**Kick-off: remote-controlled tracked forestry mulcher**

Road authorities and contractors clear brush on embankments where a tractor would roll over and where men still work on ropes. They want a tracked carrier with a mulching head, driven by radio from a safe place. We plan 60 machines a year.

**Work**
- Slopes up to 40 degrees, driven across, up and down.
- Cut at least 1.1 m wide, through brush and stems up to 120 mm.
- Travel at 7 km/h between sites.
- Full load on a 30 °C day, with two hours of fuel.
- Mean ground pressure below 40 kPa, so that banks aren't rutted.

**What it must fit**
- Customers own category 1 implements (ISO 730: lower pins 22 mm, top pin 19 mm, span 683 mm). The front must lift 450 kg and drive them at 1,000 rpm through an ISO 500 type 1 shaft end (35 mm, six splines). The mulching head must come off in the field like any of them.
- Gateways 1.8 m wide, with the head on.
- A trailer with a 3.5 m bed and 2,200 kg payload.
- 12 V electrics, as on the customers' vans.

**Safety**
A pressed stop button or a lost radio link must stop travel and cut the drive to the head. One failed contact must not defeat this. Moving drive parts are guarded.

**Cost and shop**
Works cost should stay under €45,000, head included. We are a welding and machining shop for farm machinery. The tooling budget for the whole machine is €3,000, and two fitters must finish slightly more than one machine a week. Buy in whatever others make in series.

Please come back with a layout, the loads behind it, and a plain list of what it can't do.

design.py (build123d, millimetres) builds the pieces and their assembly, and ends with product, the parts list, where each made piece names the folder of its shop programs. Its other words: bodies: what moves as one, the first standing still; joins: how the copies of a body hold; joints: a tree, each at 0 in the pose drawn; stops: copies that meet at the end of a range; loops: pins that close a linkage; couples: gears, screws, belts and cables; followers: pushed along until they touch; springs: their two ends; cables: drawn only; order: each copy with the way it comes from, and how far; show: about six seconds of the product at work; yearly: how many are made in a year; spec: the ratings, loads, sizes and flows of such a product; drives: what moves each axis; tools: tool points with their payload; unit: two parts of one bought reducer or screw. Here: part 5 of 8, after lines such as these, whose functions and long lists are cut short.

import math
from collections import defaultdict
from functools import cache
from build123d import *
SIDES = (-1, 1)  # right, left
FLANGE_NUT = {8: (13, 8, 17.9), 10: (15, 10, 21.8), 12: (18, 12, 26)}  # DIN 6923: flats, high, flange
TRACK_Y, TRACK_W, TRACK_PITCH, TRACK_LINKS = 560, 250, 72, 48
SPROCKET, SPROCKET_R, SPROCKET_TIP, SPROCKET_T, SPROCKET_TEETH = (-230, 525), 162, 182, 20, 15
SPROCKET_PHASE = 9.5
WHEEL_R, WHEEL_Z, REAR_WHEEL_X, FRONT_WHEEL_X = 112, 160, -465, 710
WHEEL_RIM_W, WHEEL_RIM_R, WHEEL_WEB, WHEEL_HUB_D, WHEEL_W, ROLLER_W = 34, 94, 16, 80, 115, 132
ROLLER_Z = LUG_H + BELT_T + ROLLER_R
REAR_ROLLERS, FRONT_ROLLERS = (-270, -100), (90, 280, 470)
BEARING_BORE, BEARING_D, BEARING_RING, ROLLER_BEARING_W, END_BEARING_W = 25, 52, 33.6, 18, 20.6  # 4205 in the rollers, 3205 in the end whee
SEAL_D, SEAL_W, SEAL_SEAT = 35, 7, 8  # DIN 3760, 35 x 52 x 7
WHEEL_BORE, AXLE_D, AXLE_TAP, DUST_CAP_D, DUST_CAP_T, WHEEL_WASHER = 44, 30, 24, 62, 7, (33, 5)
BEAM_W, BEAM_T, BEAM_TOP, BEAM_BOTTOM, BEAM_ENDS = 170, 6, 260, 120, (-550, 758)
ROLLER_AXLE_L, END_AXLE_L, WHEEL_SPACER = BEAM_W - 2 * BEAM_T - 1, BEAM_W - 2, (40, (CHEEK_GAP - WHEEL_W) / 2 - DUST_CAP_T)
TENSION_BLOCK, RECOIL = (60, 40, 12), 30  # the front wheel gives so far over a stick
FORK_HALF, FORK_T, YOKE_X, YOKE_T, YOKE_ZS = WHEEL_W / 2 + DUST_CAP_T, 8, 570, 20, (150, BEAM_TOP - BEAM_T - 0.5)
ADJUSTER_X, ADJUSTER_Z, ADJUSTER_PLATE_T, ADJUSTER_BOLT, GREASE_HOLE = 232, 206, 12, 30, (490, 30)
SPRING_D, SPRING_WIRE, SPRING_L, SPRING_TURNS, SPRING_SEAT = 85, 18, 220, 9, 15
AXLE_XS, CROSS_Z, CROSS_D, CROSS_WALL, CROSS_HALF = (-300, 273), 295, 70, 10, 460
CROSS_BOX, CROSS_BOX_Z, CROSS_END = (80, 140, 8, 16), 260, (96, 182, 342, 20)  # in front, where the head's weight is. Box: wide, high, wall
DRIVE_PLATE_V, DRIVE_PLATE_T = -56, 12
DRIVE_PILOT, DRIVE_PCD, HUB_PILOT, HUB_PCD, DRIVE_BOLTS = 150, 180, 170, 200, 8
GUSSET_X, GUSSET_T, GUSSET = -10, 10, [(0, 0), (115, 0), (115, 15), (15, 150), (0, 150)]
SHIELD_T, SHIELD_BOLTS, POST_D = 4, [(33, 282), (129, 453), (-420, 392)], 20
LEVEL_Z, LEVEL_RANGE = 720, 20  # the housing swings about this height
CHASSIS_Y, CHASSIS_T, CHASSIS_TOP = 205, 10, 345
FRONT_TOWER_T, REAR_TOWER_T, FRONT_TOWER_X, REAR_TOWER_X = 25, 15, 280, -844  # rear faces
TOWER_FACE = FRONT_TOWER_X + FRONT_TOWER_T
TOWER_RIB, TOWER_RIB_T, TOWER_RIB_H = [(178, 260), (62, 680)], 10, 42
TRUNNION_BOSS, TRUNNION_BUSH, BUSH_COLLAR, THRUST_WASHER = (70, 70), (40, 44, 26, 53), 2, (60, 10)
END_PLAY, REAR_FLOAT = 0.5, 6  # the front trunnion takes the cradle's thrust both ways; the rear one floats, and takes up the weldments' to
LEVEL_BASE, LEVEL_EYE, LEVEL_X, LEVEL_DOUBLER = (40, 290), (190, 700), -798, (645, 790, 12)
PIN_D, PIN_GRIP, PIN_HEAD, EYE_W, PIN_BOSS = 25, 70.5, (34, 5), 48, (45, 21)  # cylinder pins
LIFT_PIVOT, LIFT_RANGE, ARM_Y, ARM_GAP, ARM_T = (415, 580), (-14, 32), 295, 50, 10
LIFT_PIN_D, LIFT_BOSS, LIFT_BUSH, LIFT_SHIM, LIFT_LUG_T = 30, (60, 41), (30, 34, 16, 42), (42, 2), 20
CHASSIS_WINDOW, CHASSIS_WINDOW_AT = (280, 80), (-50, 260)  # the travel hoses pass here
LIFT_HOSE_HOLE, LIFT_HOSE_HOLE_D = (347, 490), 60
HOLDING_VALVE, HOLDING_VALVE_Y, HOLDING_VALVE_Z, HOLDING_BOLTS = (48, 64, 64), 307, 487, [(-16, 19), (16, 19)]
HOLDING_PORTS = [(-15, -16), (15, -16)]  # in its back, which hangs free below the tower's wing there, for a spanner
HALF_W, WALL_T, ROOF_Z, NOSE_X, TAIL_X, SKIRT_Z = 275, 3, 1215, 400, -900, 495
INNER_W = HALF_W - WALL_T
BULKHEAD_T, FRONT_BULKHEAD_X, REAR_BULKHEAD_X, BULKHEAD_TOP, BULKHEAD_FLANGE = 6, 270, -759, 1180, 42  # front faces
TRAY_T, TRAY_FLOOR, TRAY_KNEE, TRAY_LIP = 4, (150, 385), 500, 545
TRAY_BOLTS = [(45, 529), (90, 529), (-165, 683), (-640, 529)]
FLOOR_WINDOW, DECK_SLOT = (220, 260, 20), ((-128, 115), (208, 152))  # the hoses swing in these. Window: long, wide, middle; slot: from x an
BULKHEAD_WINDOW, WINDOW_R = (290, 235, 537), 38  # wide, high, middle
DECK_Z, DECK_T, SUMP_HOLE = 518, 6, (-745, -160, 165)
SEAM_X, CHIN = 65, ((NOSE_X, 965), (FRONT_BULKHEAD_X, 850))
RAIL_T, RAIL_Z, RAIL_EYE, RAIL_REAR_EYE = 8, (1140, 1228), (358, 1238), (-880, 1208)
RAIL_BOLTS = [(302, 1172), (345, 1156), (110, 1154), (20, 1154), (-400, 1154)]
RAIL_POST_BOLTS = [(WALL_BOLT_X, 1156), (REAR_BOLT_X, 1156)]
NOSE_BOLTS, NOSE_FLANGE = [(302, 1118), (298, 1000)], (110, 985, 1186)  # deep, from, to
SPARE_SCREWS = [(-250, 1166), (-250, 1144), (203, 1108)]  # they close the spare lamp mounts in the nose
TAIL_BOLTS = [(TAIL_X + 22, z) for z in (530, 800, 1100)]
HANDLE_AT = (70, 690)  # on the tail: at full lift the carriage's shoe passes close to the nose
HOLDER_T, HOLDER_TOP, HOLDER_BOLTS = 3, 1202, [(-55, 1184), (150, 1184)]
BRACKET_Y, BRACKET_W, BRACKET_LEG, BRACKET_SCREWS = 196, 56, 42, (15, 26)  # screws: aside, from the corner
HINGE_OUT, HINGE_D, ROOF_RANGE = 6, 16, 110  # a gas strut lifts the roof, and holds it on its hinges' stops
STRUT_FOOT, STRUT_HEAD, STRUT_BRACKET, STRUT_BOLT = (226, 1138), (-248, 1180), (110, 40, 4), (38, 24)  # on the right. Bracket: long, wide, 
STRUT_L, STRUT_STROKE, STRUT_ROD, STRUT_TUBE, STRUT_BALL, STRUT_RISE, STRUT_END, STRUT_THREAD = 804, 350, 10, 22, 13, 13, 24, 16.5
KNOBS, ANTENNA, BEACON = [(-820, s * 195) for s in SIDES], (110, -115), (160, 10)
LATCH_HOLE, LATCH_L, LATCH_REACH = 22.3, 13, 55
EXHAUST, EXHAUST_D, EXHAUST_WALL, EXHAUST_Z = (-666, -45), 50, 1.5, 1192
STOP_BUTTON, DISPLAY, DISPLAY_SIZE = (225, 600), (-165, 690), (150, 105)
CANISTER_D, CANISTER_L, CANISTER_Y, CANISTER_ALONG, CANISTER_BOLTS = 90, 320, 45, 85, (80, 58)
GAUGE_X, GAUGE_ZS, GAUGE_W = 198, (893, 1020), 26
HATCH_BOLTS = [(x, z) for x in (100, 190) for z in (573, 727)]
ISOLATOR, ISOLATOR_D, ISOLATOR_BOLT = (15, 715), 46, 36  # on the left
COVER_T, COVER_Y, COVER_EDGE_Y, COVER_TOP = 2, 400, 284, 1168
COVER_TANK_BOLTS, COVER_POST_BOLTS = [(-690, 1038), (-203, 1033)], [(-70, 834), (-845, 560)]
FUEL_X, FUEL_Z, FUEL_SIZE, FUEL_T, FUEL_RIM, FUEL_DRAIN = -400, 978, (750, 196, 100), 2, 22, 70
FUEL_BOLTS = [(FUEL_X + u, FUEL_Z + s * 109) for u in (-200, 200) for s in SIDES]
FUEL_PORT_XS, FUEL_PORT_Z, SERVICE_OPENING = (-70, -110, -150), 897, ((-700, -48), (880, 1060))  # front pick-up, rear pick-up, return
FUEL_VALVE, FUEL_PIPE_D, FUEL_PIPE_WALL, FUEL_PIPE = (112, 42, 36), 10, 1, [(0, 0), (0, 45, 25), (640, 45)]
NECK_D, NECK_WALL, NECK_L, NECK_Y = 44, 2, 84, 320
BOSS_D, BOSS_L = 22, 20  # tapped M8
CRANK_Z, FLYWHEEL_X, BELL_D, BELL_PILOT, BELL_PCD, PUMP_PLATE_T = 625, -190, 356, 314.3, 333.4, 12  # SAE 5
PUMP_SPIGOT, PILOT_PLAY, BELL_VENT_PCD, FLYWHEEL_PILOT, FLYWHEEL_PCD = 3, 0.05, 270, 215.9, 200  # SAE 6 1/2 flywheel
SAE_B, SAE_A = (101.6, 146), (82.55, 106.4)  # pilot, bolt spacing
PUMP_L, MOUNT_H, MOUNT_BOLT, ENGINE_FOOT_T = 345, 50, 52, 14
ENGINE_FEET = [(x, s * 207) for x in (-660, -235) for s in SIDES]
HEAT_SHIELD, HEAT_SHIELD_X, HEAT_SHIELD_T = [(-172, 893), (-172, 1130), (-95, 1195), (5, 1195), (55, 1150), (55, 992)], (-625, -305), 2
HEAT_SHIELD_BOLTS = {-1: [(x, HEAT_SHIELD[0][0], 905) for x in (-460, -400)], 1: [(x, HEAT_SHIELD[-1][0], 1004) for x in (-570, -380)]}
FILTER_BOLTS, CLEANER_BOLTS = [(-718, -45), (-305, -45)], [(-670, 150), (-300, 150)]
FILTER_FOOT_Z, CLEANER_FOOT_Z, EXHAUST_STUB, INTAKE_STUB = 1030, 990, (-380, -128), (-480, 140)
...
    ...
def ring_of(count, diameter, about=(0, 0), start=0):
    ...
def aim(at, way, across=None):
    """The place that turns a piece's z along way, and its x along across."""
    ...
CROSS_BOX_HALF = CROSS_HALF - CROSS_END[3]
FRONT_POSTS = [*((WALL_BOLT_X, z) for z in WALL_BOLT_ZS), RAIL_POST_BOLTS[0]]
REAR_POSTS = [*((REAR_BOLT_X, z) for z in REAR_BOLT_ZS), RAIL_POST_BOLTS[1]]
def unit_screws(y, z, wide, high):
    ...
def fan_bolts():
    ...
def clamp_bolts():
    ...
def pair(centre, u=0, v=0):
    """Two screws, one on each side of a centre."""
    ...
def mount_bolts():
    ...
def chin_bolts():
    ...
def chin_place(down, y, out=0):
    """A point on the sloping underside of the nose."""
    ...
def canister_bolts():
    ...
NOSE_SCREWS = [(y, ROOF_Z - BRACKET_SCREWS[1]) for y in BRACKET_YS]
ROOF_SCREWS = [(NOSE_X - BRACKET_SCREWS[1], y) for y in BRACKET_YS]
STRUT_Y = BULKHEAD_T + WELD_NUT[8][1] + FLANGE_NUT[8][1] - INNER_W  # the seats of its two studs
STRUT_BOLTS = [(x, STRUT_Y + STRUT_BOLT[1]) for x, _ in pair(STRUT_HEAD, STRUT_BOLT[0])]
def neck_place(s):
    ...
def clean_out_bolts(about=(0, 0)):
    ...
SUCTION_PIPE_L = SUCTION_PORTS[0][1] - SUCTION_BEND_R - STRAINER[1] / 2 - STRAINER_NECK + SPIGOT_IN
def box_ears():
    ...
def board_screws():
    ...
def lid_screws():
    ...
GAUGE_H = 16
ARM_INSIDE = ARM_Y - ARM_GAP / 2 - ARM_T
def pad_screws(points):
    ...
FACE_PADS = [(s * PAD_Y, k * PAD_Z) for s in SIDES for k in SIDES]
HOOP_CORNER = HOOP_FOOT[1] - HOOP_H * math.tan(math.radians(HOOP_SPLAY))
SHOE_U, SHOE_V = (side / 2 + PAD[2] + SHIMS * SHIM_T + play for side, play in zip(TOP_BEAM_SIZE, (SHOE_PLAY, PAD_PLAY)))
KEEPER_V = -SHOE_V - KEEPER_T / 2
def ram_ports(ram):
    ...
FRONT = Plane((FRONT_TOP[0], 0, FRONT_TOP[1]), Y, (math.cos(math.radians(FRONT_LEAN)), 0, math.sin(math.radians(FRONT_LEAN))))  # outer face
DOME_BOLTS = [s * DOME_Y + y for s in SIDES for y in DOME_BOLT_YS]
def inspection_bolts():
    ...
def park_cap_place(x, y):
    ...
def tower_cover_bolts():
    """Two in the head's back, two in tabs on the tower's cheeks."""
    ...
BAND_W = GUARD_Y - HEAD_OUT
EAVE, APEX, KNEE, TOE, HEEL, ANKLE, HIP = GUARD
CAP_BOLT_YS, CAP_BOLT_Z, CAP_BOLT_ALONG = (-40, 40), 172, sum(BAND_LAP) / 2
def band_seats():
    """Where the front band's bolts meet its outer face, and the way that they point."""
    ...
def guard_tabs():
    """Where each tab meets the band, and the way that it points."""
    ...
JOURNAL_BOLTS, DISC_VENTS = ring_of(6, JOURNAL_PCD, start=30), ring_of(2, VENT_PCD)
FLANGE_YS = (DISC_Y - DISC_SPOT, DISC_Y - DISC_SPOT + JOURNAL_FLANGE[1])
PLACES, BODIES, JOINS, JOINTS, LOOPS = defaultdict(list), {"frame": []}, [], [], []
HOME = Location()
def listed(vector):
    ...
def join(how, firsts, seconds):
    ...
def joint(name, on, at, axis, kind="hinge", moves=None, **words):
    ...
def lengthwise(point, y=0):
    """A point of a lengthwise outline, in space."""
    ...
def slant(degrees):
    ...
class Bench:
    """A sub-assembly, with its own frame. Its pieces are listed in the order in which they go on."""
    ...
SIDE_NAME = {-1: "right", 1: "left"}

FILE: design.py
TRACK_COUPLES, TRACK_DRIVES, SPRINGS = [], {}, []


def wheel_set(name, piece, centre, frame, body):
    bench = Bench(name, body, frame * aim(centre, Y))
    wheel = bench.put(piece, HOME, body=name)
    kind, face, wide = ("Roller", ROLLER_W / 2, ROLLER_BEARING_W) if piece == "Roller" else ("End", WHEEL_W / 2, END_BEARING_W)
    for k in SIDES:
        at = aim(Z * k * (face - SEAL_SEAT), Z * -k)
        _, outer = bench.step([bench.place(f"{kind} bearing inner ring", at), bench.place(f"{kind} bearing outer ring", at, name)], Z * k, 60)
        if k < 0:
            bench.put(f"{kind} axle", HOME, Z, END_AXLE_L)
        join("press", [outer], wheel)
    for k in SIDES:  # the room between seal and bearing is packed with grease
        bench.put("Wheel seal", aim(Z * k * face, Z * -k), Z * k, 40, press=wheel, body=name)
        bench.put("Dust cap", aim(Z * k * face, Z * k), Z * k, 40)
        if centre.X == REAR_WHEEL_X:
            bench.put("Wheel spacer", aim(Z * k * FORK_HALF, Z * k), Z * k, 25)
    joint(name, body, bench.point((0, 0, 0)), Y)
    return bench, wheel[0]


def idler_fork(bench, idler):
    """The front wheel's fork slides in the beam against a preloaded spring."""
    at = aim((ADJUSTER_X, 0, ADJUSTER_Z), X)
    unit = [bench.place("Adjuster seat", at), bench.place("Recoil spring", at * Pos(0, 0, SPRING_SEAT)), bench.place("Adjuster cylinder", at, idler)]
    bench.step(unit, -Z, 200)
    bench.bolt(10, 25, [(ADJUSTER_X - ADJUSTER_PLATE_T, k * ADJUSTER_BOLT, ADJUSTER_Z) for k in SIDES], -X)
    fork = Bench(f"{idler} fork", idler, bench.frame)
    yoke = fork.put("Fork yoke", Pos(YOKE_X))
    for k in SIDES:
        fork.put("Fork arm", Pos(0, k * (FORK_HALF + FORK_T / 2)), Y * k, 20, weld=yoke)
    bench.take(fork, X, 200)
    bench.put("Flange bolt M12x35", aim((YOKE_X + YOKE_T, 0, ADJUSTER_Z), X), X, 37, body=idler)
    seats = [listed(bench.point((ADJUSTER_X + SPRING_SEAT + x, 0, ADJUSTER_Z))) for x in (0, SPRING_L)]
    SPRINGS.append({"copy": unit[1], "from": ["frame", seats[0]], "to": [idler, seats[1]]})
    joint(idler, "frame", bench.point((FRONT_WHEEL_X, 0, WHEEL_Z)), X, "slide", range=[-RECOIL, 0])

def track_unit(s):
    side, out, half = SIDE_NAME[s], Y * s, BEAM_W / 2
    bench = Bench(f"{side} track unit", "frame", Pos(0, s * TRACK_Y))
    beam = bench.put("Track beam", HOME)
    bench.put("Adjuster plate", Pos(ADJUSTER_X), -Z, 200, weld=beam)
    for piece in ("Rear cheek", "Front cheek"):
        bench.put(piece, [Pos(0, k * (half - 1.5 * BEAM_T)) for k in SIDES], -Z, 150, weld=beam)
    sleeves = bench.put("Axle sleeve", [aim((x, -s * half, CROSS_Z), out) for x in AXLE_XS], Z, 80, weld=beam)
    plate = bench.put("Drive plate", Pos(0, s * DRIVE_PLATE_V), Z, 90, weld=beam + sleeves[:1])
    face = s * (DRIVE_PLATE_V + DRIVE_PLATE_T / 2)
    bench.put("Drive gusset", aim((GUSSET_X, face, BEAM_TOP), X * s, out), out, 150, weld=beam + plate)
    bench.put("Shield post", [aim(lengthwise(p, face), out) for p in SHIELD_BOLTS], out, 150, weld=plate)
    idler = f"{side} idler"
    idler_fork(bench, idler)

    centres = [(REAR_WHEEL_X, WHEEL_Z), *((x, ROLLER_Z) for x in REAR_ROLLERS + FRONT_ROLLERS), (FRONT_WHEEL_X, WHEEL_Z)]
    wheels, t = {}, WHEEL_WASHER[1]
    for n, centre in enumerate(centres, 1):
        name, front = f"{side} wheel {n}", centre == centres[-1]
        group, wheels[name] = wheel_set(name, "End wheel" if centre[1] == WHEEL_Z else "Roller", lengthwise(centre), bench.frame, idler if front else "frame")
        bench.take(group, X if front else -Z, 230)
    for k in SIDES:
        seats = [lengthwise(centres[0], k * half), *(lengthwise(c, k * (half - BEAM_T)) for c in centres[1:-1])]
        bench.put("Wheel washer", [aim(p, Y * k) for p in seats], Y * k, 20)
        bench.bolt(12, 25, [p + Y * k * t for p in seats[k == s:]], Y * k)
        at = aim(lengthwise(centres[-1], k * (FORK_HALF + FORK_T)), Y * k)
        for piece, z in (("Tension block", 0), ("Wheel washer", TENSION_BLOCK[2]), ("Flange bolt M12x25", TENSION_BLOCK[2] + t)):
            bench.put(piece, at * Pos(0, 0, z), Y * k, 30, body=idler)
    bench.put("Lashing eye", aim(lengthwise(centres[0], s * (half + t)), out), out, 30)

    hub, axis = f"{side} sprocket", aim(lengthwise(SPROCKET), out, slant(SPROCKET_PHASE))
    TRACK_DRIVES[side] = bench.step([bench.place("Travel motor", aim(lengthwise(SPROCKET), out, -Z)), bench.place("Travel hub", axis, hub)], out, 280)
    bench.bolt(12, 25, [lengthwise(p, face - s * DRIVE_PLATE_T) for p in ring_of(DRIVE_BOLTS, DRIVE_PCD, SPROCKET)], -out)
    sprocket = bench.put("Sprocket", axis, out, 120, body=hub)
    bench.put("Flange bolt M12x40", [aim(lengthwise(p, s * SPROCKET_T / 2), out) for p in ring_of(DRIVE_BOLTS, HUB_PCD, SPROCKET, SPROCKET_PHASE)], out, 45, body=hub)
    joint(f"{side} track", "frame", bench.point(lengthwise(SPROCKET)), Y, moves=hub)
    track = bench.put("Track", HOME, in_place="wound")  # endless: it is laid over the sprocket with the grease let out of the adjuster
    TRACK_COUPLES.extend({"follows": name, "drive": f"{side} track", "between": [wheel, *sprocket], "belt": track[0]} for name, wheel in wheels.items())
    bench.put("Track shield", Pos(0, s * (half - SHIELD_T / 2)), out, 60)
    bench.bolt(10, 20, [lengthwise(p, s * half) for p in SHIELD_BOLTS], out)
    return bench


def chassis():
    bench, bosses = Bench("chassis", "frame"), {}
    belly = bench.put("Belly plate", HOME)
    sides = [bench.put("Chassis side", Pos(0, s * CHASSIS_Y), Y * s, 30, weld=belly)[0] for s in SIDES]
    cross_tube = bench.put("Cross tube", aim((AXLE_XS[0], 0, CROSS_Z), Y), Y, 700, weld=sides)
    cross_box = bench.put("Cross box", aim((AXLE_XS[1], 0, CROSS_BOX_Z), Y), Y, 700, weld=sides)
    front = bench.put("Front tower", Pos(FRONT_TOWER_X), Z, 320, weld=sides + cross_box)
    rear = bench.put("Rear tower", Pos(REAR_TOWER_X), Z, 430, weld=sides)
    bench.put("Pin boss", aim((REAR_TOWER_X, *LEVEL_BASE), X), X, 30, weld=rear)
    bench.put("Level bearer", Pos(LEVEL_X + EYE_W / 2 + 1), Z, 130, weld=sides)
    for s in SIDES:
        foot, top = (Vector(REAR_TOWER_X, s * y, z) for y, z in TOWER_RIB)
        bench.put("Tower rib", aim(foot, X.cross(top - foot), top - foot), -X, 30, weld=rear)
    for s in SIDES:
        out = Y * s
        for k in SIDES:
            bench.put("Cylinder bearer", Pos(0, s * (ARM_Y + k * (ARM_GAP + ARM_T) / 2)), out, 220, weld=cross_box)
        rear_stub, front_stub = (aim((x, s * CROSS_HALF, CROSS_Z), out) for x in AXLE_XS)
        bench.put("Stub axle", rear_stub, out, 50, weld=cross_tube)
        axle = Bench(f"{SIDE_NAME[s]} front axle", "frame")
        end = axle.put("Cross box end", Pos(AXLE_XS[1], s * (CROSS_BOX_HALF + CROSS_END[3] / 2)))
        axle.put("Stub axle", front_stub, out, 50, weld=end)
        bench.take(axle, out, 50)
        join("weld", end, cross_box)
        lug = bench.put("Lift lug", Pos(0, s * ARM_Y), X, 60, weld=front)
        bosses[s] = bench.put("Lift boss", aim(lengthwise(LIFT_PIVOT, s * ARM_Y - LIFT_BOSS[1] / 2), Y), out, 50, weld=lug)
    for s, boss in bosses.items():
        for k in SIDES:
            bench.put("Lift bush", aim(lengthwise(LIFT_PIVOT, s * ARM_Y + k * LIFT_BOSS[1] / 2), Y * -k), Y * k, 20, press=boss)
            bench.put("Lift shim", aim(lengthwise(LIFT_PIVOT, s * ARM_Y + k * (LIFT_BOSS[1] / 2 + BUSH_COLLAR)), Y * k), Y * k, 20)
        bench.grommet("Chassis grommet", [lengthwise(LIFT_HOSE_HOLE, s * (CHASSIS_Y - CHASSIS_T / 2))], Y * -s)
        bench.grommet("Chassis trim", [lengthwise(CHASSIS_WINDOW_AT, s * (CHASSIS_Y - CHASSIS_T / 2))], Y * -s)
        at = aim((TOWER_FACE, s * HOLDING_VALVE_Y, HOLDING_VALVE_Z), X, Y)
        bench.put("Holding valve", at, X, 200)
        bench.bolt(8, 50, [(at * Pos(*p, 38)).position for p in HOLDING_BOLTS], X)
        bench.put("Hose fitting", [at * aim((*p, 0), -Z) for p in HOLDING_PORTS], -X, 20)
    return bench


BOX_PLACE, BATTERY_PLACE = aim(STOP_BOX, Z, Y), aim((*BATTERY, SHELF_Z), Z, Y)


def cradle():
    bench = Bench("cradle frame", "cradle")
    tray = bench.put("Tray", HOME)
    for s in SIDES:
        bench.weld_nuts(6, [lengthwise(p, s * (INNER_W - TRAY_T)) for p in TRAY_BOLTS], Y * -s, tray)
    floor = Bench("deck", "cradle")
    deck = floor.put("Deck", Pos(0, 0, DECK_Z))
    floor.weld_nuts(8, [(*p, DECK_Z - DECK_T) for p in mount_bolts()], -Z, deck)
    bench.take(floor, X, 1100)
    join("weld", deck, tray)
    front = bench.put("Front bulkhead", Pos(FRONT_BULKHEAD_X), X, 80, weld=tray + deck)
    rear = bench.put("Rear bulkhead", Pos(REAR_BULKHEAD_X), -X, 30, weld=tray + deck)
    for s, (wall, posts) in ((s, pair) for s in SIDES for pair in ((front, FRONT_POSTS), (rear, REAR_POSTS))):
        bench.weld_nuts(8, [lengthwise(p, s * (INNER_W - BULKHEAD_T)) for p in posts], Y * -s, wall)
    bench.weld_nuts(8, [lengthwise(STRUT_FOOT, BULKHEAD_T - INNER_W)], Y, front)
    seats = [aim((FRONT_TOWER_X - END_PLAY - BUSH_COLLAR, 0, LEVEL_Z), -X), aim((REAR_TOWER_X + REAR_TOWER_T + REAR_FLOAT + BUSH_COLLAR, 0, LEVEL_Z), X)]
    bosses = [bench.put("Trunnion boss", at, -Plane(at).z_dir, 90, weld=wall) for wall, at in zip((front, rear), seats)]
    for s in SIDES:
        bench.put("Thrust rib", aim((FRONT_BULKHEAD_X - BULKHEAD_T, 0, LEVEL_Z), Z * s, Y * s), -X, 60, weld=front + bosses[0])
    eye = bench.put("Pin boss", aim((LEVEL_X + EYE_W / 2 + 1, *LEVEL_EYE), X), X, 30, weld=rear)
    bench.put("Level doubler", Pos(REAR_BULKHEAD_X), X, 30, weld=rear + eye + bosses[1])
    bench.put("Level fork", HOME, -X, 30, weld=rear)
    bench.put("Box ledge", BOX_PLACE, X, 30, weld=front)
    for boss, at in (*zip(bosses, seats), (bosses[0], seats[0] * aim(Z * TRUNNION_BOSS[1], -Z))):
        bench.put("Trunnion bush", at, -Plane(at).z_dir, 30, press=boss)
    bench.grommet("Floor trim", [(FLOOR_WINDOW[2], 0, TRAY_FLOOR[1])], -Z)
    bench.grommet("Window trim", [(FRONT_BULKHEAD_X, 0, BULKHEAD_WINDOW[2])], X)
    bench.grommet("Loom grommet", [(FRONT_BULKHEAD_X, *LOOM_HOLE)], X)
    bench.grommet("Small grommet", [(FRONT_BULKHEAD_X, *SUPPLY_HOLE), (REAR_BULKHEAD_X, *REAR_LEAD_HOLE)], X)
    bench.grommet("Rear grommet", [(REAR_BULKHEAD_X, *REAR_HOSE_HOLE)], X)
    return bench


def power_unit():
    bench, crank = Bench("power unit", "cradle"), Vector(FLYWHEEL_X, 0, CRANK_Z)
    bench.put("Engine", HOME)
    bench.put("Flywheel coupling", aim(crank - X * 45, X), X, 60)
    bench.bolt(8, 20, [crank + (-39, *p) for p in ring_of(6, FLYWHEEL_PCD)], X)
    bench.put("Pump plate", aim(crank, X), X, 20)
    face = crank + X * PUMP_PLATE_T
    bench.bolt(10, 30, [face + (0, *p) for p in ring_of(8, BELL_PCD, start=22.5)], X)
    bench.put("Triple pump", aim(face, X), X, 60)
    for s in SIDES:
        bench.put("Flange bolt M12x30", aim(face + (16, s * SAE_B[1] / 2, 0), X), [X * 32, Y * s * 150])
    bench.put("Exhaust filter", Pos(0, 0, FILTER_FOOT_Z), Z, 220)
    bench.bolt(8, 20, [(*p, FILTER_FOOT_Z + 6) for p in FILTER_BOLTS], Z)
    bench.put("Heat shield", HOME, Z, 320)
    for s, bolts in HEAT_SHIELD_BOLTS.items():
        bench.bolt(8, 12, [Vector(p) + Y * s * HEAT_SHIELD_T for p in bolts], Y * s)
    return bench


BALL_VALVE_Z = OIL_Z[0] - SPIGOT_COLLAR[1] - SPIGOT_SEAL[2]


def oil_tank():
    bench = Bench("oil tank", "cradle")
    body = bench.put("Oil tank body", HOME)
    bench.put("Tank boss", [aim((OIL_X[1], *p), X) for p in OIL_BOLTS], X, 20, weld=body)
    body = body + bench.put("Oil tank back", Pos(OIL_X[0], 0, OIL_Z[1]), -X, 20, weld=body)
    ends = []
    for s in SIDES:
        ends += bench.put("Oil tank end", Pos(0, s * (OIL_HALF - OIL_T / 2)), Y * s, 20, weld=body)
        bench.put("Tank boss", [aim((GAUGE_X, s * OIL_HALF, z), Y * s) for z in GAUGE_ZS], Y * s, 20, weld=ends[-1:])
    bench.put("Oil baffle", Pos(BAFFLE_X, 0, OIL_Z[0] + OIL_T), Z, 340, weld=body[:1] + ends)
    drain, mouths = aim((*OIL_DRAIN, OIL_Z[0]), -Z), []
    bench.put("Oil boss", drain, -Z, 20, weld=body[:1])  # bosses and spigots are seal-welded all round
    for p in SUCTION_PORTS:
        spigot = bench.put("Suction spigot", Pos(*p, OIL_Z[0]), -Z, 50, weld=body[:1])
        at = Pos(*p, OIL_Z[0] + SPIGOT_TOP)
        elbow, at = bench.put("Suction elbow", at, Z, 340, weld=spigot), at * aim((Z - Y) * SUCTION_BEND_R, -Y)
        bench.put("Suction pipe", at, Z, 340, weld=elbow)
        mouths.append(at * Pos(0, 0, SUCTION_PIPE_L - SPIGOT_IN + STRAINER_NECK))
    cover, top = Bench("oil tank lid", "cradle"), OIL_Z[1] + OIL_LID_T
    lid = cover.put("Oil tank lid", Pos(0, 0, OIL_Z[1]))
    cover.put("Oil boss", Pos(*OIL_FILLER, top), Z, 20, weld=lid)
    cover.put("Filter ring", [aim((*p, top), Z, Y) for p in OIL_FILTERS], Z, 20, weld=lid)
    cover.put("Clean-out ring", Pos(*CLEAN_OUT, top), Z, 20, weld=lid)
    bench.take(cover, Z, 20)
    join("weld", lid, body + ends)
    for p, mouth in zip(SUCTION_PORTS, mouths):  # the tank is cleaned, and its strainers go in, through the clean-out
        bench.put("Suction strainer", mouth, [Y * -STRAINER_NECK, Z * 130, Vector(CLEAN_OUT) - Vector(p[0], 6 - STRAINER_NECK), Z * 240])
        bench.step([bench.place(f"Spigot seal {part}", Pos(*p, BALL_VALVE_Z)) for part in ("ring", "lip")], -Z, 30)
        bench.put("Ball valve", Pos(*p, BALL_VALVE_Z), -Z, 30)
    bench.step([bench.place(f"Plug seal {part}", drain * Pos(0, 0, OIL_BOSS[1])) for part in ("ring", "lip")], -Z, 20)
    bench.put("Oil drain plug", drain * Pos(0, 0, OIL_BOSS[1] + PLUG_SEAL[2]), -Z, 20)
    seat = top + CLEAN_OUT_RING[1]
    bench.put("Clean-out gasket", Pos(*CLEAN_OUT, seat), Z, 20)
    bench.put("Clean-out cover", Pos(*CLEAN_OUT, seat + GASKET_T), Z, 20)
    bench.bolt(6, 16, [(*p, seat + GASKET_T + 4) for p in clean_out_bolts(CLEAN_OUT)], Z)
    bench.put("Oil filter", [aim((*p, top + FILTER_RING_T), Z, Y) for p in OIL_FILTERS], Z, 330)  # the tank is filled through one of them, with its cap off
    bench.bolt(8, 20, [(*p, top + FILTER_RING_T + 10) for centre in OIL_FILTERS for p in pair(centre, v=OIL_FILTER_BOLT)], Z)
    bench.put("Oil breather", Pos(*OIL_FILLER, top + OIL_BOSS[1]), Z, 70)
    for s in SIDES:
        bench.put("Level gauge", aim((GAUGE_X, s * (OIL_HALF + BOSS_L), sum(GAUGE_ZS) / 2), Y * s), Y * s, 20)
        bench.put("Gauge bolt", [aim((GAUGE_X, s * (OIL_HALF + BOSS_L + GAUGE_H), z), Y * s) for z in GAUGE_ZS], Y * s, 30)
    return bench


def side_wall(s):
    out = Y * s
    bench = Bench(f"{SIDE_NAME[s]} wall", "cradle")
    wall = bench.put(f"{SIDE_NAME[s].title()} wall", Pos(0, s * (HALF_W - WALL_T / 2)))
    bench.weld_nuts(6, [lengthwise(p, s * INNER_W) for p in FUEL_BOLTS + pair(ISOLATOR, v=ISOLATOR_BOLT) * (s > 0)], -out, wall)
    bench.put("Cover post", [aim(lengthwise(p, s * HALF_W), out) for p in COVER_POST_BOLTS], out, 20)
    bench.bolt(8, 16, [lengthwise(p, s * INNER_W) for p in COVER_POST_BOLTS], -out)
    if s > 0:
        bench.put("Isolator", aim(lengthwise(ISOLATOR, HALF_W), Y, Z), Y, 70)
        bench.bolt(6, 16, [lengthwise(p, HALF_W + 5) for p in pair(ISOLATOR, v=ISOLATOR_BOLT)], Y)
    return bench


def left_front_wall():
    bench = Bench("left front wall", "cradle")
    wall = bench.put("Left front wall", Pos(0, HALF_W - WALL_T / 2))
    bench.weld_nuts(6, [lengthwise(p, INNER_W) for p in HATCH_BOLTS], -Y, wall)
    return bench


def fuel_tank(s):
    out, floor = Y * s, FUEL_Z - FUEL_SIZE[1] / 2
    bench = Bench(f"{SIDE_NAME[s]} fuel tank", "cradle")
    at = aim((FUEL_X, s * HALF_W, FUEL_Z), out, X * -s)
    back = bench.put("Fuel tank back", Pos(0, s * (HALF_W + WALL_T / 2)))
    rearward = Vector(-FUEL_PIPE[-1][0], 0, floor + FUEL_T + FUEL_PIPE_D / 2 - FUEL_PORT_Z)  # the pipe's far end lies on the floor
    bench.put("Fuel pipe", aim((FUEL_PORT_XS[1], s * (HALF_W + WALL_T), FUEL_PORT_Z), rearward.cross(out), rearward), out, 20, weld=back)
    pan = bench.put("Fuel tank pan", at * Pos(0, 0, WALL_T), out, 70, weld=back)
    for k in SIDES:
        bench.put("Fuel tank end", at * Pos(k * (FUEL_SIZE[0] - FUEL_T) / 2, 0, WALL_T), out, 120, weld=back + pan)
    bench.put("Tank boss", [aim((x, s * HALF_W, FUEL_PORT_Z), -out) for x in FUEL_PORT_XS], -out, 20, weld=back)
    bench.put("Tank boss", [aim(lengthwise(p, s * (COVER_Y - COVER_T)), -out) for p in COVER_TANK_BOLTS], out, 20, weld=pan)
    drain = aim((FUEL_X, s * (HALF_W + WALL_T + FUEL_DRAIN), floor), -Z)
    bench.put("Tank boss", drain, -Z, 20, weld=pan)
    neck = bench.put("Filler neck", neck_place(s), Z, 40, weld=pan)
    bench.put("Fuel drain plug", drain * Pos(0, 0, BOSS_L), -Z, 20)
    bench.put("Fuel valve", aim((FUEL_PORT_XS[1], s * (HALF_W - BOSS_L), FUEL_PORT_Z), -out, X * s), -out, 20)
    bench.put("Fuel valve bolt", [aim((x, s * (HALF_W - BOSS_L - GAUGE_H), FUEL_PORT_Z), -out) for x in FUEL_PORT_XS], -out, 50)
    return bench, neck


def battery_shelf():
    bench = Bench("battery shelf", "cradle")
    shelf = bench.put("Battery shelf", HOME)
    bench.put("Battery frame", BATTERY_PLACE, Z, 200, weld=shelf)
    bench.weld_nuts(6, [(*p, SHELF_Z - SHELF_T) for p in pair(FUEL_FILTER, v=FUEL_FILTER_BOLT)], -Z, shelf)
    for s in SIDES:
        bench.weld_nuts(6, [lengthwise(p, s * (INNER_W - SHELF_T)) for p in SHELF_BOLTS], Y * -s, shelf)
    bench.grommet("Tray grommet", [(*p, SHELF_Z) for p in SHELF_HOLES], Z)
    bench.put("Fuel filter", Pos(*FUEL_FILTER, SHELF_Z), Z, 200)
    bench.bolt(6, 16, [(*p, SHELF_Z + 4) for p in pair(FUEL_FILTER, v=FUEL_FILTER_BOLT)], Z)
    return bench


BOARD_Z = BOX_BOSS_H + STANDOFF_H


def stop_box():
    bench = Bench("stop box", "cradle", BOX_PLACE)
    bench.put("Stop box", HOME)
    bench.put("Standoff", [Pos(*p, BOX_BOSS_H) for p in board_screws()], Z, 70)
    bench.put("Stop relay board", Pos(0, 0, BOARD_Z), Z, 60)
    bench.put("Board screw", [Pos(*p, BOARD_Z + BOARD_SIZE[2]) for p in board_screws()], Z, 60)
    bench.put("Stop box lid", Pos(0, 0, STOP_BOX_SIZE[2]), Z, 20)
    bench.put("Lid screw", [Pos(*p, STOP_BOX_SIZE[2] + 4) for p in lid_screws()], Z, 20)
    return bench


def nose():
    bench = Bench("nose", "cradle")
    panel = bench.put("Nose", HOME)
    downhill = heading(*CHIN)
    bench.weld_nuts(6, [(NOSE_X - WALL_T, *p) for p in HOLDER_BOLTS + NOSE_SCREWS + SPARE_SCREWS], -X, panel)
    bench.weld_nuts(6, [chin_place(*p, -WALL_T) for p in canister_bolts()], slant(downhill - 90), panel, Y)
    for s in SIDES:
        bench.weld_nuts(8, [lengthwise(p, s * (INNER_W - WALL_T)) for p in chin_bolts()], Y * -s, panel, slant(downhill))
        bench.weld_nuts(8, [lengthwise(p, s * (INNER_W - WALL_T)) for p in NOSE_BOLTS + RAIL_BOLTS[:2]], Y * -s, panel)
    bench.bolt(6, 12, [(NOSE_X, *p) for p in SPARE_SCREWS], X)
    bench.put("Lamp bracket", Pos(NOSE_X), X, 20)
    bench.bolt(6, 12, [(NOSE_X + HOLDER_T, *p) for p in HOLDER_BOLTS], X)
    bench.put("Manual canister", aim(chin_place(CANISTER_ALONG, CANISTER_Y), slant(downhill + 90), slant(downhill)), slant(downhill + 90), 30)
    bench.bolt(6, 16, [chin_place(*p, 5) for p in canister_bolts()], slant(downhill + 90))
    return bench


def tail():
    bench = Bench("tail", "cradle")
    panel = bench.put("Tail panel", HOME)
    bench.put("Handle", aim((TAIL_X, *HANDLE_AT), Z, Y), -X, 20, weld=panel)
    bench.weld_nuts(6, [(TAIL_X + WALL_T, *p) for p in unit_screws(*DISPLAY, *DISPLAY_SIZE)], X, panel)
    for s in SIDES:
        bench.weld_nuts(6, [lengthwise(p, s * (INNER_W - WALL_T)) for p in TAIL_BOLTS], Y * -s, panel)
    bench.put("Stop button", aim((TAIL_X, *STOP_BUTTON), -X), -X, 60)
    bench.put("Stop button nut", aim((TAIL_X + WALL_T, *STOP_BUTTON), X), X, 60)
    bench.put("Display", aim((TAIL_X, *DISPLAY), -X), -X, 50)
    bench.bolt(6, 16, [(TAIL_X - 5, *p) for p in unit_screws(*DISPLAY, *DISPLAY_SIZE)], -X)
    return bench


def roof():
    bench = Bench("roof", "roof", Pos(0, 0, ROOF_Z))
    panel = bench.put("Roof", HOME)
    bench.weld_nuts(6, [(*p, -WALL_T) for p in ROOF_SCREWS], -Z, panel)
    bench.put("Antenna", Pos(*ANTENNA), Z, 30)
    bench.step([bench.place(piece, Pos(*BEACON)) for piece in ("Beacon base", "Beacon lens")], Z, 30)
    bench.nut(12, [(*p, -WALL_T) for p in (ANTENNA, BEACON)], -Z)
    joint("roof", "cradle", (NOSE_X + HINGE_OUT, 0, ROOF_Z + HINGE_OUT), Y, range=[0, ROOF_RANGE], holds_by=["Strut tube-1", "Strut rod-1"], after={f"{side} latch": 90 for side in SIDE_NAME.values()})
    for s, p in zip(SIDES, KNOBS):
        name, at = f"{SIDE_NAME[s]} latch", aim((*p, 0), Z, -X)
        unit = bench.step([bench.place("Roof knob", at, name), bench.place("Latch housing", at)], Z, 30)
        bench.put("Latch nut", aim((*p, -WALL_T), -Z), -Z, 20)
        bench.put("Latch cam", at, -Z, 20, body=name)
        bench.put("Flange bolt M6x12", aim((*p, -LATCH_L - 3.2), -Z), -Z, 20, body=name)
        joint(name, "roof", bench.point((*p, 0)), Z * s, range=[0, 90], holds_by=unit)
    return bench


def roof_strut():
    """600 N: the shut roof stays down, rises by itself from 15 degrees on, and stays open on a 45 degree slope."""
    bench, (head, foot) = Bench("roof strut", "roof"), (lengthwise(p, STRUT_Y) for p in (STRUT_HEAD, STRUT_FOOT))
    bracket = bench.put("Strut bracket", HOME)
    bench.weld_nuts(6, [(*p, ROOF_Z - WALL_T - STRUT_BRACKET[2]) for p in STRUT_BOLTS], -Z, bracket)
    top, low, out = aim(head, Y, foot - head), aim(foot, Y, foot - head), (foot - head).length - STRUT_L
    bench.step([bench.place(*part) for part in (("Strut stud", top), ("Strut tube", top, "strut tube"), ("Strut rod", low, "strut rod"), ("Strut stud", low, "cradle"))], Y, 20)
    bench.nut(8, [head - Y * STRUT_BRACKET[2]], -Y)
    bench.put("Flange nut M8", aim(foot - Y * FLANGE_NUT[8][1], Y), -Y, 20, body="cradle")
    joint("strut tube", "roof", head + Y * STRUT_RISE, Y)
    joint("strut rod", "strut tube", foot + Y * STRUT_RISE, foot - head, "slide", range=[round(-STRUT_STROKE - out, 1), round(-out, 1)])
    LOOPS.append({"between": ["strut rod", "cradle"], "at": listed(foot + Y * STRUT_RISE), "axis": listed(Y)})
    return bench


POSTS = [BATTERY_PLACE * Pos(s * POST[0], POST[1], BATTERY_SIZE[2] - 22) for s in SIDES]  # plus, minus

def fill_cradle(bench):
    """Everything that rides in the cradle, and the housing round it."""
    bench.body, back = "cradle", REAR_BULKHEAD_X - BULKHEAD_T
    bench.put("Cooler", Pos(back, 0, FAN_Z), -X, 120)
    bench.bolt(8, 16, [(REAR_BULKHEAD_X, *p) for p in COOLER_BOLTS], X)
    at = aim((REAR_BULKHEAD_X, 0, FAN_Z), X)
    bench.step([bench.place("Fan motor", at), bench.place("Fan", at, "fan")], [X * 80, Z * 400])
    joint("fan", "cradle", at.position, X)
    bench.bolt(6, 12, [(REAR_BULKHEAD_X + 6, *p) for p in fan_bolts()], X)
    for x, y in ENGINE_FEET:
        bench.step([bench.place(piece, Pos(x, y, DECK_Z)) for piece in ("Mount foot", "Mount rubber", "Mount top")], Z, 750)
    bench.bolt(8, 16, [(*p, DECK_Z + 3) for p in mount_bolts()], Z)
    bench.take(power_unit(), Z, 850)
    bench.bolt(12, 25, [(*p, DECK_Z + MOUNT_H + ENGINE_FOOT_T) for p in ENGINE_FEET], Z)
    bench.put("Air cleaner", Pos(0, 0, CLEANER_FOOT_Z), Z, 220)
    bench.bolt(8, 20, [(*p, CLEANER_FOOT_Z + 6) for p in CLEANER_BOLTS], Z)
    bench.put("Coolant bottle", Pos(REAR_BULKHEAD_X, *BOTTLE), [X * 20, Z * 360])
    bench.bolt(6, 12, [(REAR_BULKHEAD_X + BOTTLE_FOOT_T, *p) for p in pair(BOTTLE, v=BOTTLE_BOLT)], X)
    end = Vector(FLYWHEEL_X + PUMP_PLATE_T + PUMP_L, 0, CRANK_Z)
    bench.put("Gear pump", aim(end, X), [X * 23, Y * -145, X * -70, Z * 650])
    bench.bolt(10, 25, [end + (12, *p) for p in ring_of(2, SAE_A[1])], X)
    bench.put("Valve block", Pos(*VALVES, DECK_Z), Z, 720)
    bench.bolt(6, 16, [(VALVES[0] + u, VALVES[1] + v, DECK_Z + 10) for u, v in VALVE_BOLTS], Z)
    bench.put("Brake valve", Pos(*BRAKE_VALVE, DECK_Z), Z, 720)
    bench.bolt(6, 16, [(*p, DECK_Z + 10) for p in pair(BRAKE_VALVE, BRAKE_VALVE_BOLT)], Z)
    bench.take(oil_tank(), Z, 560)
    bench.bolt(8, 20, [(FRONT_BULKHEAD_X, *p) for p in OIL_BOLTS], X)
    for piece, unit in (("Controller", CONTROLLER), ("Receiver", RECEIVER), ("Tilt sensor", TILT_SENSOR)):
        bench.put(piece, aim((FRONT_BULKHEAD_X, *unit[:2]), X), X, 200)
        bench.bolt(6, 12, [(FRONT_BULKHEAD_X + 5, *p) for p in unit_screws(*unit)], X)
    bench.take(stop_box(), Z, 150)
    bench.bolt(6, 12, [(BOX_PLACE * Pos(*p, 5)).position for p in box_ears()], Z)

    bench.put("Right front wall", Pos(0, WALL_T / 2 - HALF_W), -Y, 420)
    bench.take(left_front_wall(), Y, 420)
    for s in SIDES:
        out, skin = Y * s, s * HALF_W
        bench.take(side_wall(s), out, 420)
        if s < 0:
            bench.take(battery_shelf(), Y, 620)
        bench.bolt(6, 12, [lengthwise(p, skin) for p in SHELF_BOLTS], out)
        bench.bolt(6, 12, [lengthwise(p, skin) for p in TRAY_BOLTS], out)
        bench.bolt(8, 16, [lengthwise(p, skin) for p in FRONT_POSTS[:-1] + REAR_POSTS[:-1]], out)
    bench.put("Service hatch", Pos(0, HALF_W + WALL_T / 2), Y, 60)
    bench.bolt(6, 12, [lengthwise(p, HALF_W + WALL_T) for p in HATCH_BOLTS], Y)
    bench.take(nose(), X, 200)
    bench.take(tail(), -X, 100)
    for s in SIDES:
        out, skin = Y * s, s * HALF_W
        bench.bolt(6, 12, [lengthwise(p, skin) for p in TAIL_BOLTS], out)
        bench.bolt(8, 16, [lengthwise(p, skin) for p in NOSE_BOLTS + chin_bolts()], out)
        bench.put("Top rail", Pos(0, skin + s * RAIL_T / 2), out, 150)
        bench.bolt(8, 25, [lengthwise(p, skin + s * RAIL_T) for p in RAIL_BOLTS + RAIL_POST_BOLTS], out)
        bench.nut(8, [lengthwise(p, s * INNER_W) for p in RAIL_BOLTS[2:]], -out, [-out * 20, Z * 120])
        tank, neck = fuel_tank(s)
        bench.take(tank, out, 300)
        bench.bolt(6, 12, [lengthwise(p, skin + s * WALL_T) for p in FUEL_BOLTS], out)
        up = Plane(neck_place(s)).z_dir
        bench.put(f"{SIDE_NAME[s].title()} cover", HOME, up, 400)
        bench.bolt(8, 16, [lengthwise(p, s * COVER_Y) for p in COVER_TANK_BOLTS + COVER_POST_BOLTS], out)
        bench.put("Fuel cap", neck_place(s) * Pos(0, 0, NECK_L), up, 60, press=neck)
    bench.put("Exhaust clamp", Pos(*EXHAUST, EXHAUST_Z - 10), Z, 100)
    bench.put("Exhaust pipe", Pos(*EXHAUST, EXHAUST_Z) * Rot(90, 0, 0), Z, 100)
    # The battery goes in last, straight down, as it does when it is changed with the roof open.
    bench.put("Battery", BATTERY_PLACE, Z, 400)
    for s, p in zip(SIDES, clamp_bolts()):
        bench.put("Battery clamp", aim((*p, SHELF_Z + LEDGE), Z, Y * s), [Y * s * 10, Z * 400])
        bench.bolt(8, 16, [(*p, SHELF_Z + LEDGE + CLAMP[2])], Z)
    for piece, at in zip(("Fused terminal", "Battery terminal"), POSTS):
        join("clamp", bench.put(piece, at, Z, 200), ["Battery-1"])
    lid = roof()
    bench.take(roof_strut(), [Y * 10, Z * 150])
    bench.take(lid, [X * 12, Z * 30, X * -12, Z * 130])  # its cams slide under the tail panel's flange
    for s in SIDES:
        at = Pos(NOSE_X, s * BRACKET_Y, ROOF_Z)
        bench.step([bench.place("Roof bracket", at), bench.place("Roof leaf", at, "roof")], X + Z, 60)
    bench.put("Flange bolt M6x16", [Pos(*p, ROOF_Z + HINGE_OUT) for p in ROOF_SCREWS], Z, 18, body="roof")
    bench.bolt(6, 16, [(NOSE_X + HINGE_OUT, *p) for p in NOSE_SCREWS], X)
    bench.put("Flange bolt M6x16", [Pos(*p, ROOF_Z) for p in STRUT_BOLTS], Z, 18, body="roof")
    join("clamp", ["Exhaust clamp-1"], ["Exhaust filter-1", "Exhaust pipe-1"])


BEAM_PLACE = aim(lengthwise(TOP_BEAM), -Y, slant(-TOP_BEAM_TILT))
WEB_ANGLE = heading(BACK_WEB[2], BACK_WEB[1])


def coupler_place(s, k=0):
    """Coupler k on side s: on the right arm's bracket (0 is the bracket's foot), or on the left in the motor plate."""
    if s > 0:
        return aim((MOTOR_PLATE_X + MOTOR_PLATE_T, *LEFT_COUPLERS[k]), X)
    foot = aim(lengthwise(along(BACK_WEB[2], BACK_WEB[1], COUPLER_ALONG), -ARM_Y), slant(WEB_ANGLE), Y)
    return foot * Pos(k * COUPLER_Y, abs(k) * COUPLER_OUT)


def shift_fork(bench, y, way, wall):
    bench.put("Shift lug", [aim((SHIFT_X, y, CROSS_RAIL_Z + k * (ARM_GAP + ARM_T) / 2), Z, way) for k in SIDES], way, 100, weld=wall)


def lift_frame():
    bench = Bench("lift frame", "lift")
    rail = bench.put("Cross rail", Pos(CROSS_RAIL_X, 0, CROSS_RAIL_Z))
    shift_fork(bench, SHIFT_BASE_Y, X, rail)
    bench.put("Shift doubler", Pos(CROSS_RAIL_X, 0, CROSS_RAIL_Z), -X, 30, weld=rail)
    bench.put("Rail lip", [Pos(LIP_X, 0, CROSS_RAIL_Z + k * (CROSS_RAIL_H - LIP_H) / 2) for k in SIDES], X, 20, weld=rail)
    inner = bench.put("Arm plate", [Pos(0, s * (ARM_INSIDE + ARM_T / 2)) for s in SIDES], -X, 30, weld=rail)
    bench.put("Top beam", BEAM_PLACE, Z, 150, weld=inner)
    bench.put("Motor plate", Pos(MOTOR_PLATE_X, 0, PTO_Z), -X, 180, weld=inner)
    for s, plate in zip(SIDES, inner):
        back = bench.put("Back web", Pos(0, s * ARM_Y), Y * s, 60, weld=[plate])
        front = bench.put("Front web", Pos(0, s * ARM_Y), Y * s, 60, weld=[plate])
        bench.put("Arm plate", Pos(0, s * (ARM_Y + (ARM_GAP + ARM_T) / 2)), Y * s - X, 260, weld=rail + back + front)
        if s < 0:
            bench.put("Coupler bracket", coupler_place(s), slant(WEB_ANGLE + 90), 40, weld=back)
    for s, k in ((s, k) for s in SIDES for k in SIDES):
        at = coupler_place(s, k)
        bench.step([bench.place(piece, at) for piece in ("Coupler", "Coupler sleeve")], Plane(at).z_dir, 40)
        bench.put("Coupler nut", at * aim(Z * -(MOTOR_PLATE_T if s > 0 else COUPLER_T), -Z), -Plane(at).z_dir, 30)
    bench.grommet("Loom grommet", [(CROSS_RAIL_X, y, CROSS_RAIL_Z + SHIFT_HOSE_Z) for y in SHIFT_HOSE_YS], -X)
    at = Vector(MOTOR_PLATE_X, 0, PTO_Z)
    bench.step([bench.place("Take-off motor", aim(at, X)), bench.place("Take-off shaft", aim(at, X, -Z), "take-off")], -X, 220)
    bench.bolt(12, 25, [at + (MOTOR_PLATE_T, *p) for p in ring_of(2, SAE_B[1])], X)
    bench.put("Tilt sensor", aim((MOTOR_PLATE_X, *LIFT_SENSOR[:2]), -X), -X, 100)
    bench.bolt(6, 12, [(MOTOR_PLATE_X - 5, *p) for p in unit_screws(*LIFT_SENSOR)], -X)
    joint("take-off", "lift", at, X)
    return bench


def wear_pads(bench, places, aside=None, shims=0):
    for seat in places:
        out, at = Plane(seat).z_dir, seat * Pos(0, 0, shims * SHIM_T)
        for k in range(shims):
            bench.put("Pad shim", seat * Pos(0, 0, k * SHIM_T), [out * 20, aside] if aside else out, 20)
        bench.put("Wear pad", at, [out * 20, aside] if aside else out, 20)
        bench.put("Pad screw", [at * Pos(*p, PAD[2] - PAD_SINK) for p in pad_screws([(0, 0)])], [out * 20, aside] if aside else out, 20)


def port_place(base, eye, pin, ram, n):
    """Port n of a cylinder, with x toward the rod's eye."""
    line = (eye - base).normalized()
    return aim(base, line.cross(pin), line) * Pos(ram_ports(ram)[n], 0, ram[2] / 2 + 12)


SHIFT_ENDS = [Vector(SHIFT_X, y, CROSS_RAIL_Z) for y in (SHIFT_BASE_Y, SHIFT_EYE_Y)]
SHIFT_ELBOWS = [port_place(*SHIFT_ENDS, X, SHIFT_RAM, n) * Rot(0, 0, 180 * n) for n in (0, 1)]


def slider():
    bench, (base, eye) = Bench("slider", "carriage"), SHIFT_ENDS
    plate = bench.put("Slider", Pos(SLIDER_X, 0, CROSS_RAIL_Z))
    bench.put("Slider neck", [aim((SLIDER_X + NECK_BLOCK[2] / 2, s * NECK_BLOCK_Y, CROSS_RAIL_Z), Y, Z) for s in SIDES], X, 20, weld=plate)
    shift_fork(bench, SHIFT_EYE_Y, -X, plate)
    wear_pads(bench, [aim((SLIDER_X, y, CROSS_RAIL_Z + z), X) for y, z in FACE_PADS])
    bench.cylinder("Shift cylinder", "shift", SHIFT_RAM, base, eye, Z, ("lift", "carriage"), -X, 60, ports=Z)
    bench.put("Hose elbow", SHIFT_ELBOWS, Z, 50, body="shift barrel")
    bench.cylinder_pin(eye + Z * (ARM_GAP / 2 + ARM_T), -Z)
    return bench


def shoe_keeper():
    bench = Bench("shoe keeper", "carriage", BEAM_PLACE)
    bench.put("Shoe keeper", Pos(0, KEEPER_V))
    wear_pads(bench, [aim((0, -SHOE_V, 0), Y, Z)], shims=SHIMS)
    return bench


def saddle():
    bench, top = Bench("saddle", "carriage"), SADDLE_Z + SADDLE_T
    plate = bench.put("Saddle", HOME)
    face = SADDLE_X + SADDLE_T
    bench.put("Rocker stud", aim((face, 0, CROSS_RAIL_Z), X), X, 20, weld=plate)
    for s in SIDES:
        bracket = bench.put("Guide bracket", aim((face + STUD_SHOULDER[1] / 2, 0, 0), Z, X * s), X, 20, weld=plate)
        bench.put("Guide stud", aim((face + STUD_SHOULDER[1], s * GUIDE[0], GUIDE[1]), X), X, 20, weld=bracket)
    frame, up = Bench("hoop", "carriage"), slant(90 + HOOP_LEAN)
    hoop = frame.put("Hoop", aim((HOOP_FOOT[0], 0, top), Y.cross(up), Y))
    for s in SIDES:
        leg = (up * HOOP_H + Y * s * (HOOP_CORNER - HOOP_FOOT[1])).normalized()
        frame.put("Hoop socket", aim((HOOP_FOOT[0], s * HOOP_FOOT[1], top), leg, -Z), -leg, 60, weld=hoop + plate)
    bench.take(frame, Z, 30)
    ears = bench.put("Link ear", [Pos(0, s * EAR_Y) for s in SIDES], Z, 60, weld=hoop)
    bench.put("Shoe", BEAM_PLACE, -X, 150, weld=ears)
    for s, ear in zip(SIDES, ears):
        bench.put("Pin doubler", aim(lengthwise(TOP_LINK_BASE, s * (EAR_Y + EAR_T / 2)), Y * s, -X), Y * s, 20, weld=[ear])
    wear_pads(bench, [*(aim((SADDLE_X, y, CROSS_RAIL_Z + z), -X) for y, z in FACE_PADS), *(aim((TOP_PAD_X, s * TOP_PAD_Y, SADDLE_Z), -Z, Y) for s in SIDES)])
    wear_pads(bench, [BEAM_PLACE * aim(at, -at, Z) for at in (Y * SHOE_V, X * SHOE_U)], Y * SHOE_L, SHIMS)
    return bench


FLOATED = Pos(0, 0, CROSS_RAIL_Z) * Rot(-FLOAT, 0, 0) * Pos(0, 0, -CROSS_RAIL_Z)
HEAD = FLOATED * Pos(lengthwise(HITCH)) * Rot(0, -NOSE_UP, 0)


def rocker():
    bench = Bench("rocker", "rocker", FLOATED)
    plate = bench.put("Rocker", Pos(ROCKER_X, 0, CROSS_RAIL_Z))
    bench.put("Hitch lug", [Pos(0, s * HITCH_Y) for s in SIDES], X, 20, weld=plate)
    post = Vector(ROCKER_X + ROCKER_T / 2, -max(y for y, *_ in ROCKER) - HOSE_POST[0] / 2, HOSE_POST_Z)
    bench.put("Hose post", Pos(post), -Y, 20, weld=plate)
    at = aim((ROCKER_X + ROCKER_T / 2, 0, CROSS_RAIL_Z), X)  # a spherical bearing, so the guides alone take the head's pitching
    ring, _ = bench.step([bench.place("Rocker bearing ring", at), bench.place("Rocker bearing ball", at, "carriage")], X, 30)
    join("press", [ring], plate)
    bench.bolt(10, 16, [post + Z * HOSE_POST[1]], Z)
    return bench


JACK_TIP = JACKSHAFT[0], JACKSHAFT[1] - UCF208[1] / 2  # where the belts' tension screw meets the upper bearing


def head_housing():
    bench = Bench("head housing", "head", HEAD)
    shell = bench.put("Rotor shell", HOME)
    back = bench.put("Head back", HOME, -X, 30, weld=shell)
    bench.weld_nuts(6, [(BACK[0][0] + BACK_T, y, BACK[0][1] - DOME_BOLT_DOWN) for y in DOME_BOLTS], X, back)
    bench.weld_nuts(8, [(BACK[0][0] + BACK_T, *p) for p in tower_cover_bolts()[:2]], X, back)
    bench.put("Hitch rib", [Pos(0, s * y) for s in SIDES for y in CLEVIS_YS], Z, 290, weld=shell + back)
    cheeks = bench.put("Tower cheek", [Pos(0, s * CHEEK_Y) for s in SIDES], Z, 200, weld=shell + back)
    for s, cheek in zip(SIDES, cheeks):
        bench.put("Guard tab", aim((BACK[0][0] + TAB[2] / 2, s * (CHEEK_Y - CHEEK_T / 2), TOWER_TAB_Z), X, Y * -s), -X, 20, weld=[cheek])
    gable = bench.put("Gearbox plate", Pos(GABLE_X), Z, 300, weld=cheeks)
    panel, lid = Bench("head front", "head", HEAD * FRONT.location), Bench("tower roof", "head", HEAD)
    front, top, caps = panel.put("Head front", HOME), lid.put("Tower roof", HOME), [park_cap_place(*p) * Pos(0, 0, -TOWER_ROOF_T) for p in PARK_CAPS]
    panel.weld_nuts(6, [(*p, -FRONT_T) for p in (*((y, -DOME_BOLT_DOWN) for y in DOME_BOLTS), *inspection_bolts())], -Z, front)
    lid.weld_nuts(12, [at.position for at in caps], -Plane(caps[0]).z_dir, top)
    bench.take(panel, FRONT.z_dir, 150)
    bench.take(lid, Z, 130)
    join("weld", front, shell + cheeks)
    join("weld", top, cheeks + gable)
    masts = bench.put("Mast plate", [Pos(0, s * EAR_Y) for s in SIDES], X + Z, 150, weld=top + gable)
    for s, mast in zip(SIDES, masts):
        out = Y * s
        bench.put("Pin doubler", aim(lengthwise(MAST_PIN, s * (EAR_Y + EAR_T / 2)), out), out, 20, weld=[mast])
        clevis = bench.put("Clevis plate", [Pos(0, s * y) for y in CLEVIS_YS], -X, 30, weld=back)
        bench.put("Clevis web", Pos(BACK[0][0], s * HITCH_Y), Z, 110, weld=back + clevis)
        bench.put("Clevis brace", aim((0, 0, 0), Z * s), -X - out, 30, weld=back + clevis[:1])
        side = bench.put("Head side", Pos(0, s * (HEAD_HALF + HEAD_SIDE_T / 2)), out, 20, weld=shell + back + front)
        middle = s * (HEAD_OUT + BAND_W / 2)
        band = bench.put("Rear band", Pos(0, middle), out, 20, weld=side)
        bench.weld_nuts(6, [(EAVE[0] + BAND_T, middle + y, CAP_BOLT_Z) for y in CAP_BOLT_YS], X, band)
        bench.put("Guard tab", [tab_place(s, *tab) for tab in guard_tabs()[:2]], out, 20, weld=band)
        bench.put("Guard tab", [aim(lengthwise(polar(BAND_T + TAB[2] / 2, way, seat), s * HEAD_OUT), slant(way), out) for seat, way in band_seats()], out, 130, weld=side)
        bench.put("Tension lug", aim(lengthwise(JACK_TIP, s * HEAD_OUT) - Z * JACK_GAP, -Z, out), out, 130, weld=side)
    return bench


def tab_place(s, foot, way):
    return aim(lengthwise(foot, s * (GUARD_Y - TAB[2] / 2)), Y, slant(way))


def rotor():
    bench = Bench("rotor", "rotor", HEAD * Pos(lengthwise(ROTOR)))
    drum = bench.put("Rotor tube", aim((0, 0, 0), Y))
    discs = [bench.put("Rotor disc", aim(Y * s * DISC_Y, Y * s), Y * s, 60, weld=drum) for s in SIDES]
    # Two mirrored helices: their forces and their couples cancel
    seats = [Pos(0, s * (CUT_W - TOOTH_W) * (k + 0.5) / (TEETH - 1)) * Rot(0, k * TOOTH_STEP, 0) for k in range(TEETH // 2) for s in SIDES]
    for at in seats:
        holder = bench.put("Tooth holder", at, Plane(at).z_dir, 70, weld=drum)
        bench.put("Bite limiter", at, Plane(at).x_dir + Plane(at).z_dir * 1.2, 120, weld=drum + holder)
    for at in seats:
        bench.put("Tooth", at, Plane(at).z_dir, 70)
        bench.bolt(16, 70, [(at * Pos(TOOTH_HOLDER[0][0], 0, TOOTH_BOLT_Z)).position], -Plane(at).x_dir)
    for s, disc in zip(SIDES, discs):
        end = aim((0, 0, 0), Y * s)
        bench.put("Rotor journal", end, Y * s, 50)
        bench.bolt(12, 35, [(end * Pos(*p, FLANGE_YS[1])).position for p in JOURNAL_BOLTS], Y * s)
        bench.put("Set screw", [end * Pos(*p, DISC_Y) for p in DISC_VENTS], Y * s, 10)
        # The rotor is balanced on its journals to ISO 21940 G6.3: each end's two weights are swung together as far as it asks, up to 26 kg mm, and welded
        bench.put("Balance weight", [end * Pos(0, 0, DISC_Y) * Rot(0, 0, turn) for turn in (90, 270)], Y * s, 40, weld=disc)
        bench.put("Bearing plate", Pos(0, s * (HEAD_HALF - BEARING_PLATE_T / 2)), Y * s, 130, body="head")
    joint("rotor", "head", bench.point((0, 0, 0)), bench.way(Y))
    return bench


def hood():
    bench = Bench("hood", "hood", HEAD * Pos(lengthwise(HOOD_HINGE)) * Rot(0, HOOD_DIP, 0))
    pipe = bench.put("Hood tube", aim((0, 0, 0), Y))
    flap = bench.put("Hood flap", HOME, X, 20, weld=pipe)
    bench.put("Hood edge", aim(X * HOOD_L, Y), X, 20, weld=flap)
    bench.put("Hood lug", [Pos(0, s * EAR_Y) for s in SIDES], Z + X * 0.3, 60, weld=pipe + flap)
    for s in SIDES:
        bench.put("Hood bush", aim(Y * s * (HEAD_HALF - 1), Y * -s), Y * s, 30, press=pipe)
    joint("hood", "head", bench.point((0, 0, 0)), bench.way(Y), range=[0, HOOD_RANGE])
    return bench


def push_frame():
    bench = Bench("push frame", "head", HEAD)
    bar = bench.put("Push bar", aim(lengthwise(PUSH_BAR), Y))
    bench.put("Horn plate", Pos(0, 0, HORN_Z), X, 20, weld=bar)
    for s in SIDES:
        bench.put("Push arm", Pos(0, s * (HEAD_OUT + PUSH_ARM_T / 2)), -X, 150, weld=bar)
    return bench


def key_place(shaft_at, z):
    return shaft_at * aim((PULLEY_BORE / 2 - KEY_DEPTH, 0, z), X, Z)


def cardan_line():
    """The two joint centres, and the ways of the pins: at the take-off, at both tubes, at the gearbox."""
    start, end = Vector(PTO_JOINT_X, 0, PTO_Z), (HEAD * Pos(GEARBOX_JOINT_X, 0, JACKSHAFT[1])).position
    middle = Y.cross(end - start).normalized()
    return start, end, Y, middle, Plane(HEAD).x_dir.cross(middle).normalized()


def yoke_place(at, way, pins):
    return aim(at, way, pins.cross(way))


TAKE_OFF_YOKE = yoke_place((PTO_JOINT_X, 0, PTO_Z), X, Y)
MOTOR_SHIELD, HEAD_SHIELD = aim((MOTOR_PLATE_X + MOTOR_PLATE_T, 0, PTO_Z), X, Y), aim((BACK[0][0] - TOWER_COVER_T, 0, JACKSHAFT[1]), -X, Z)
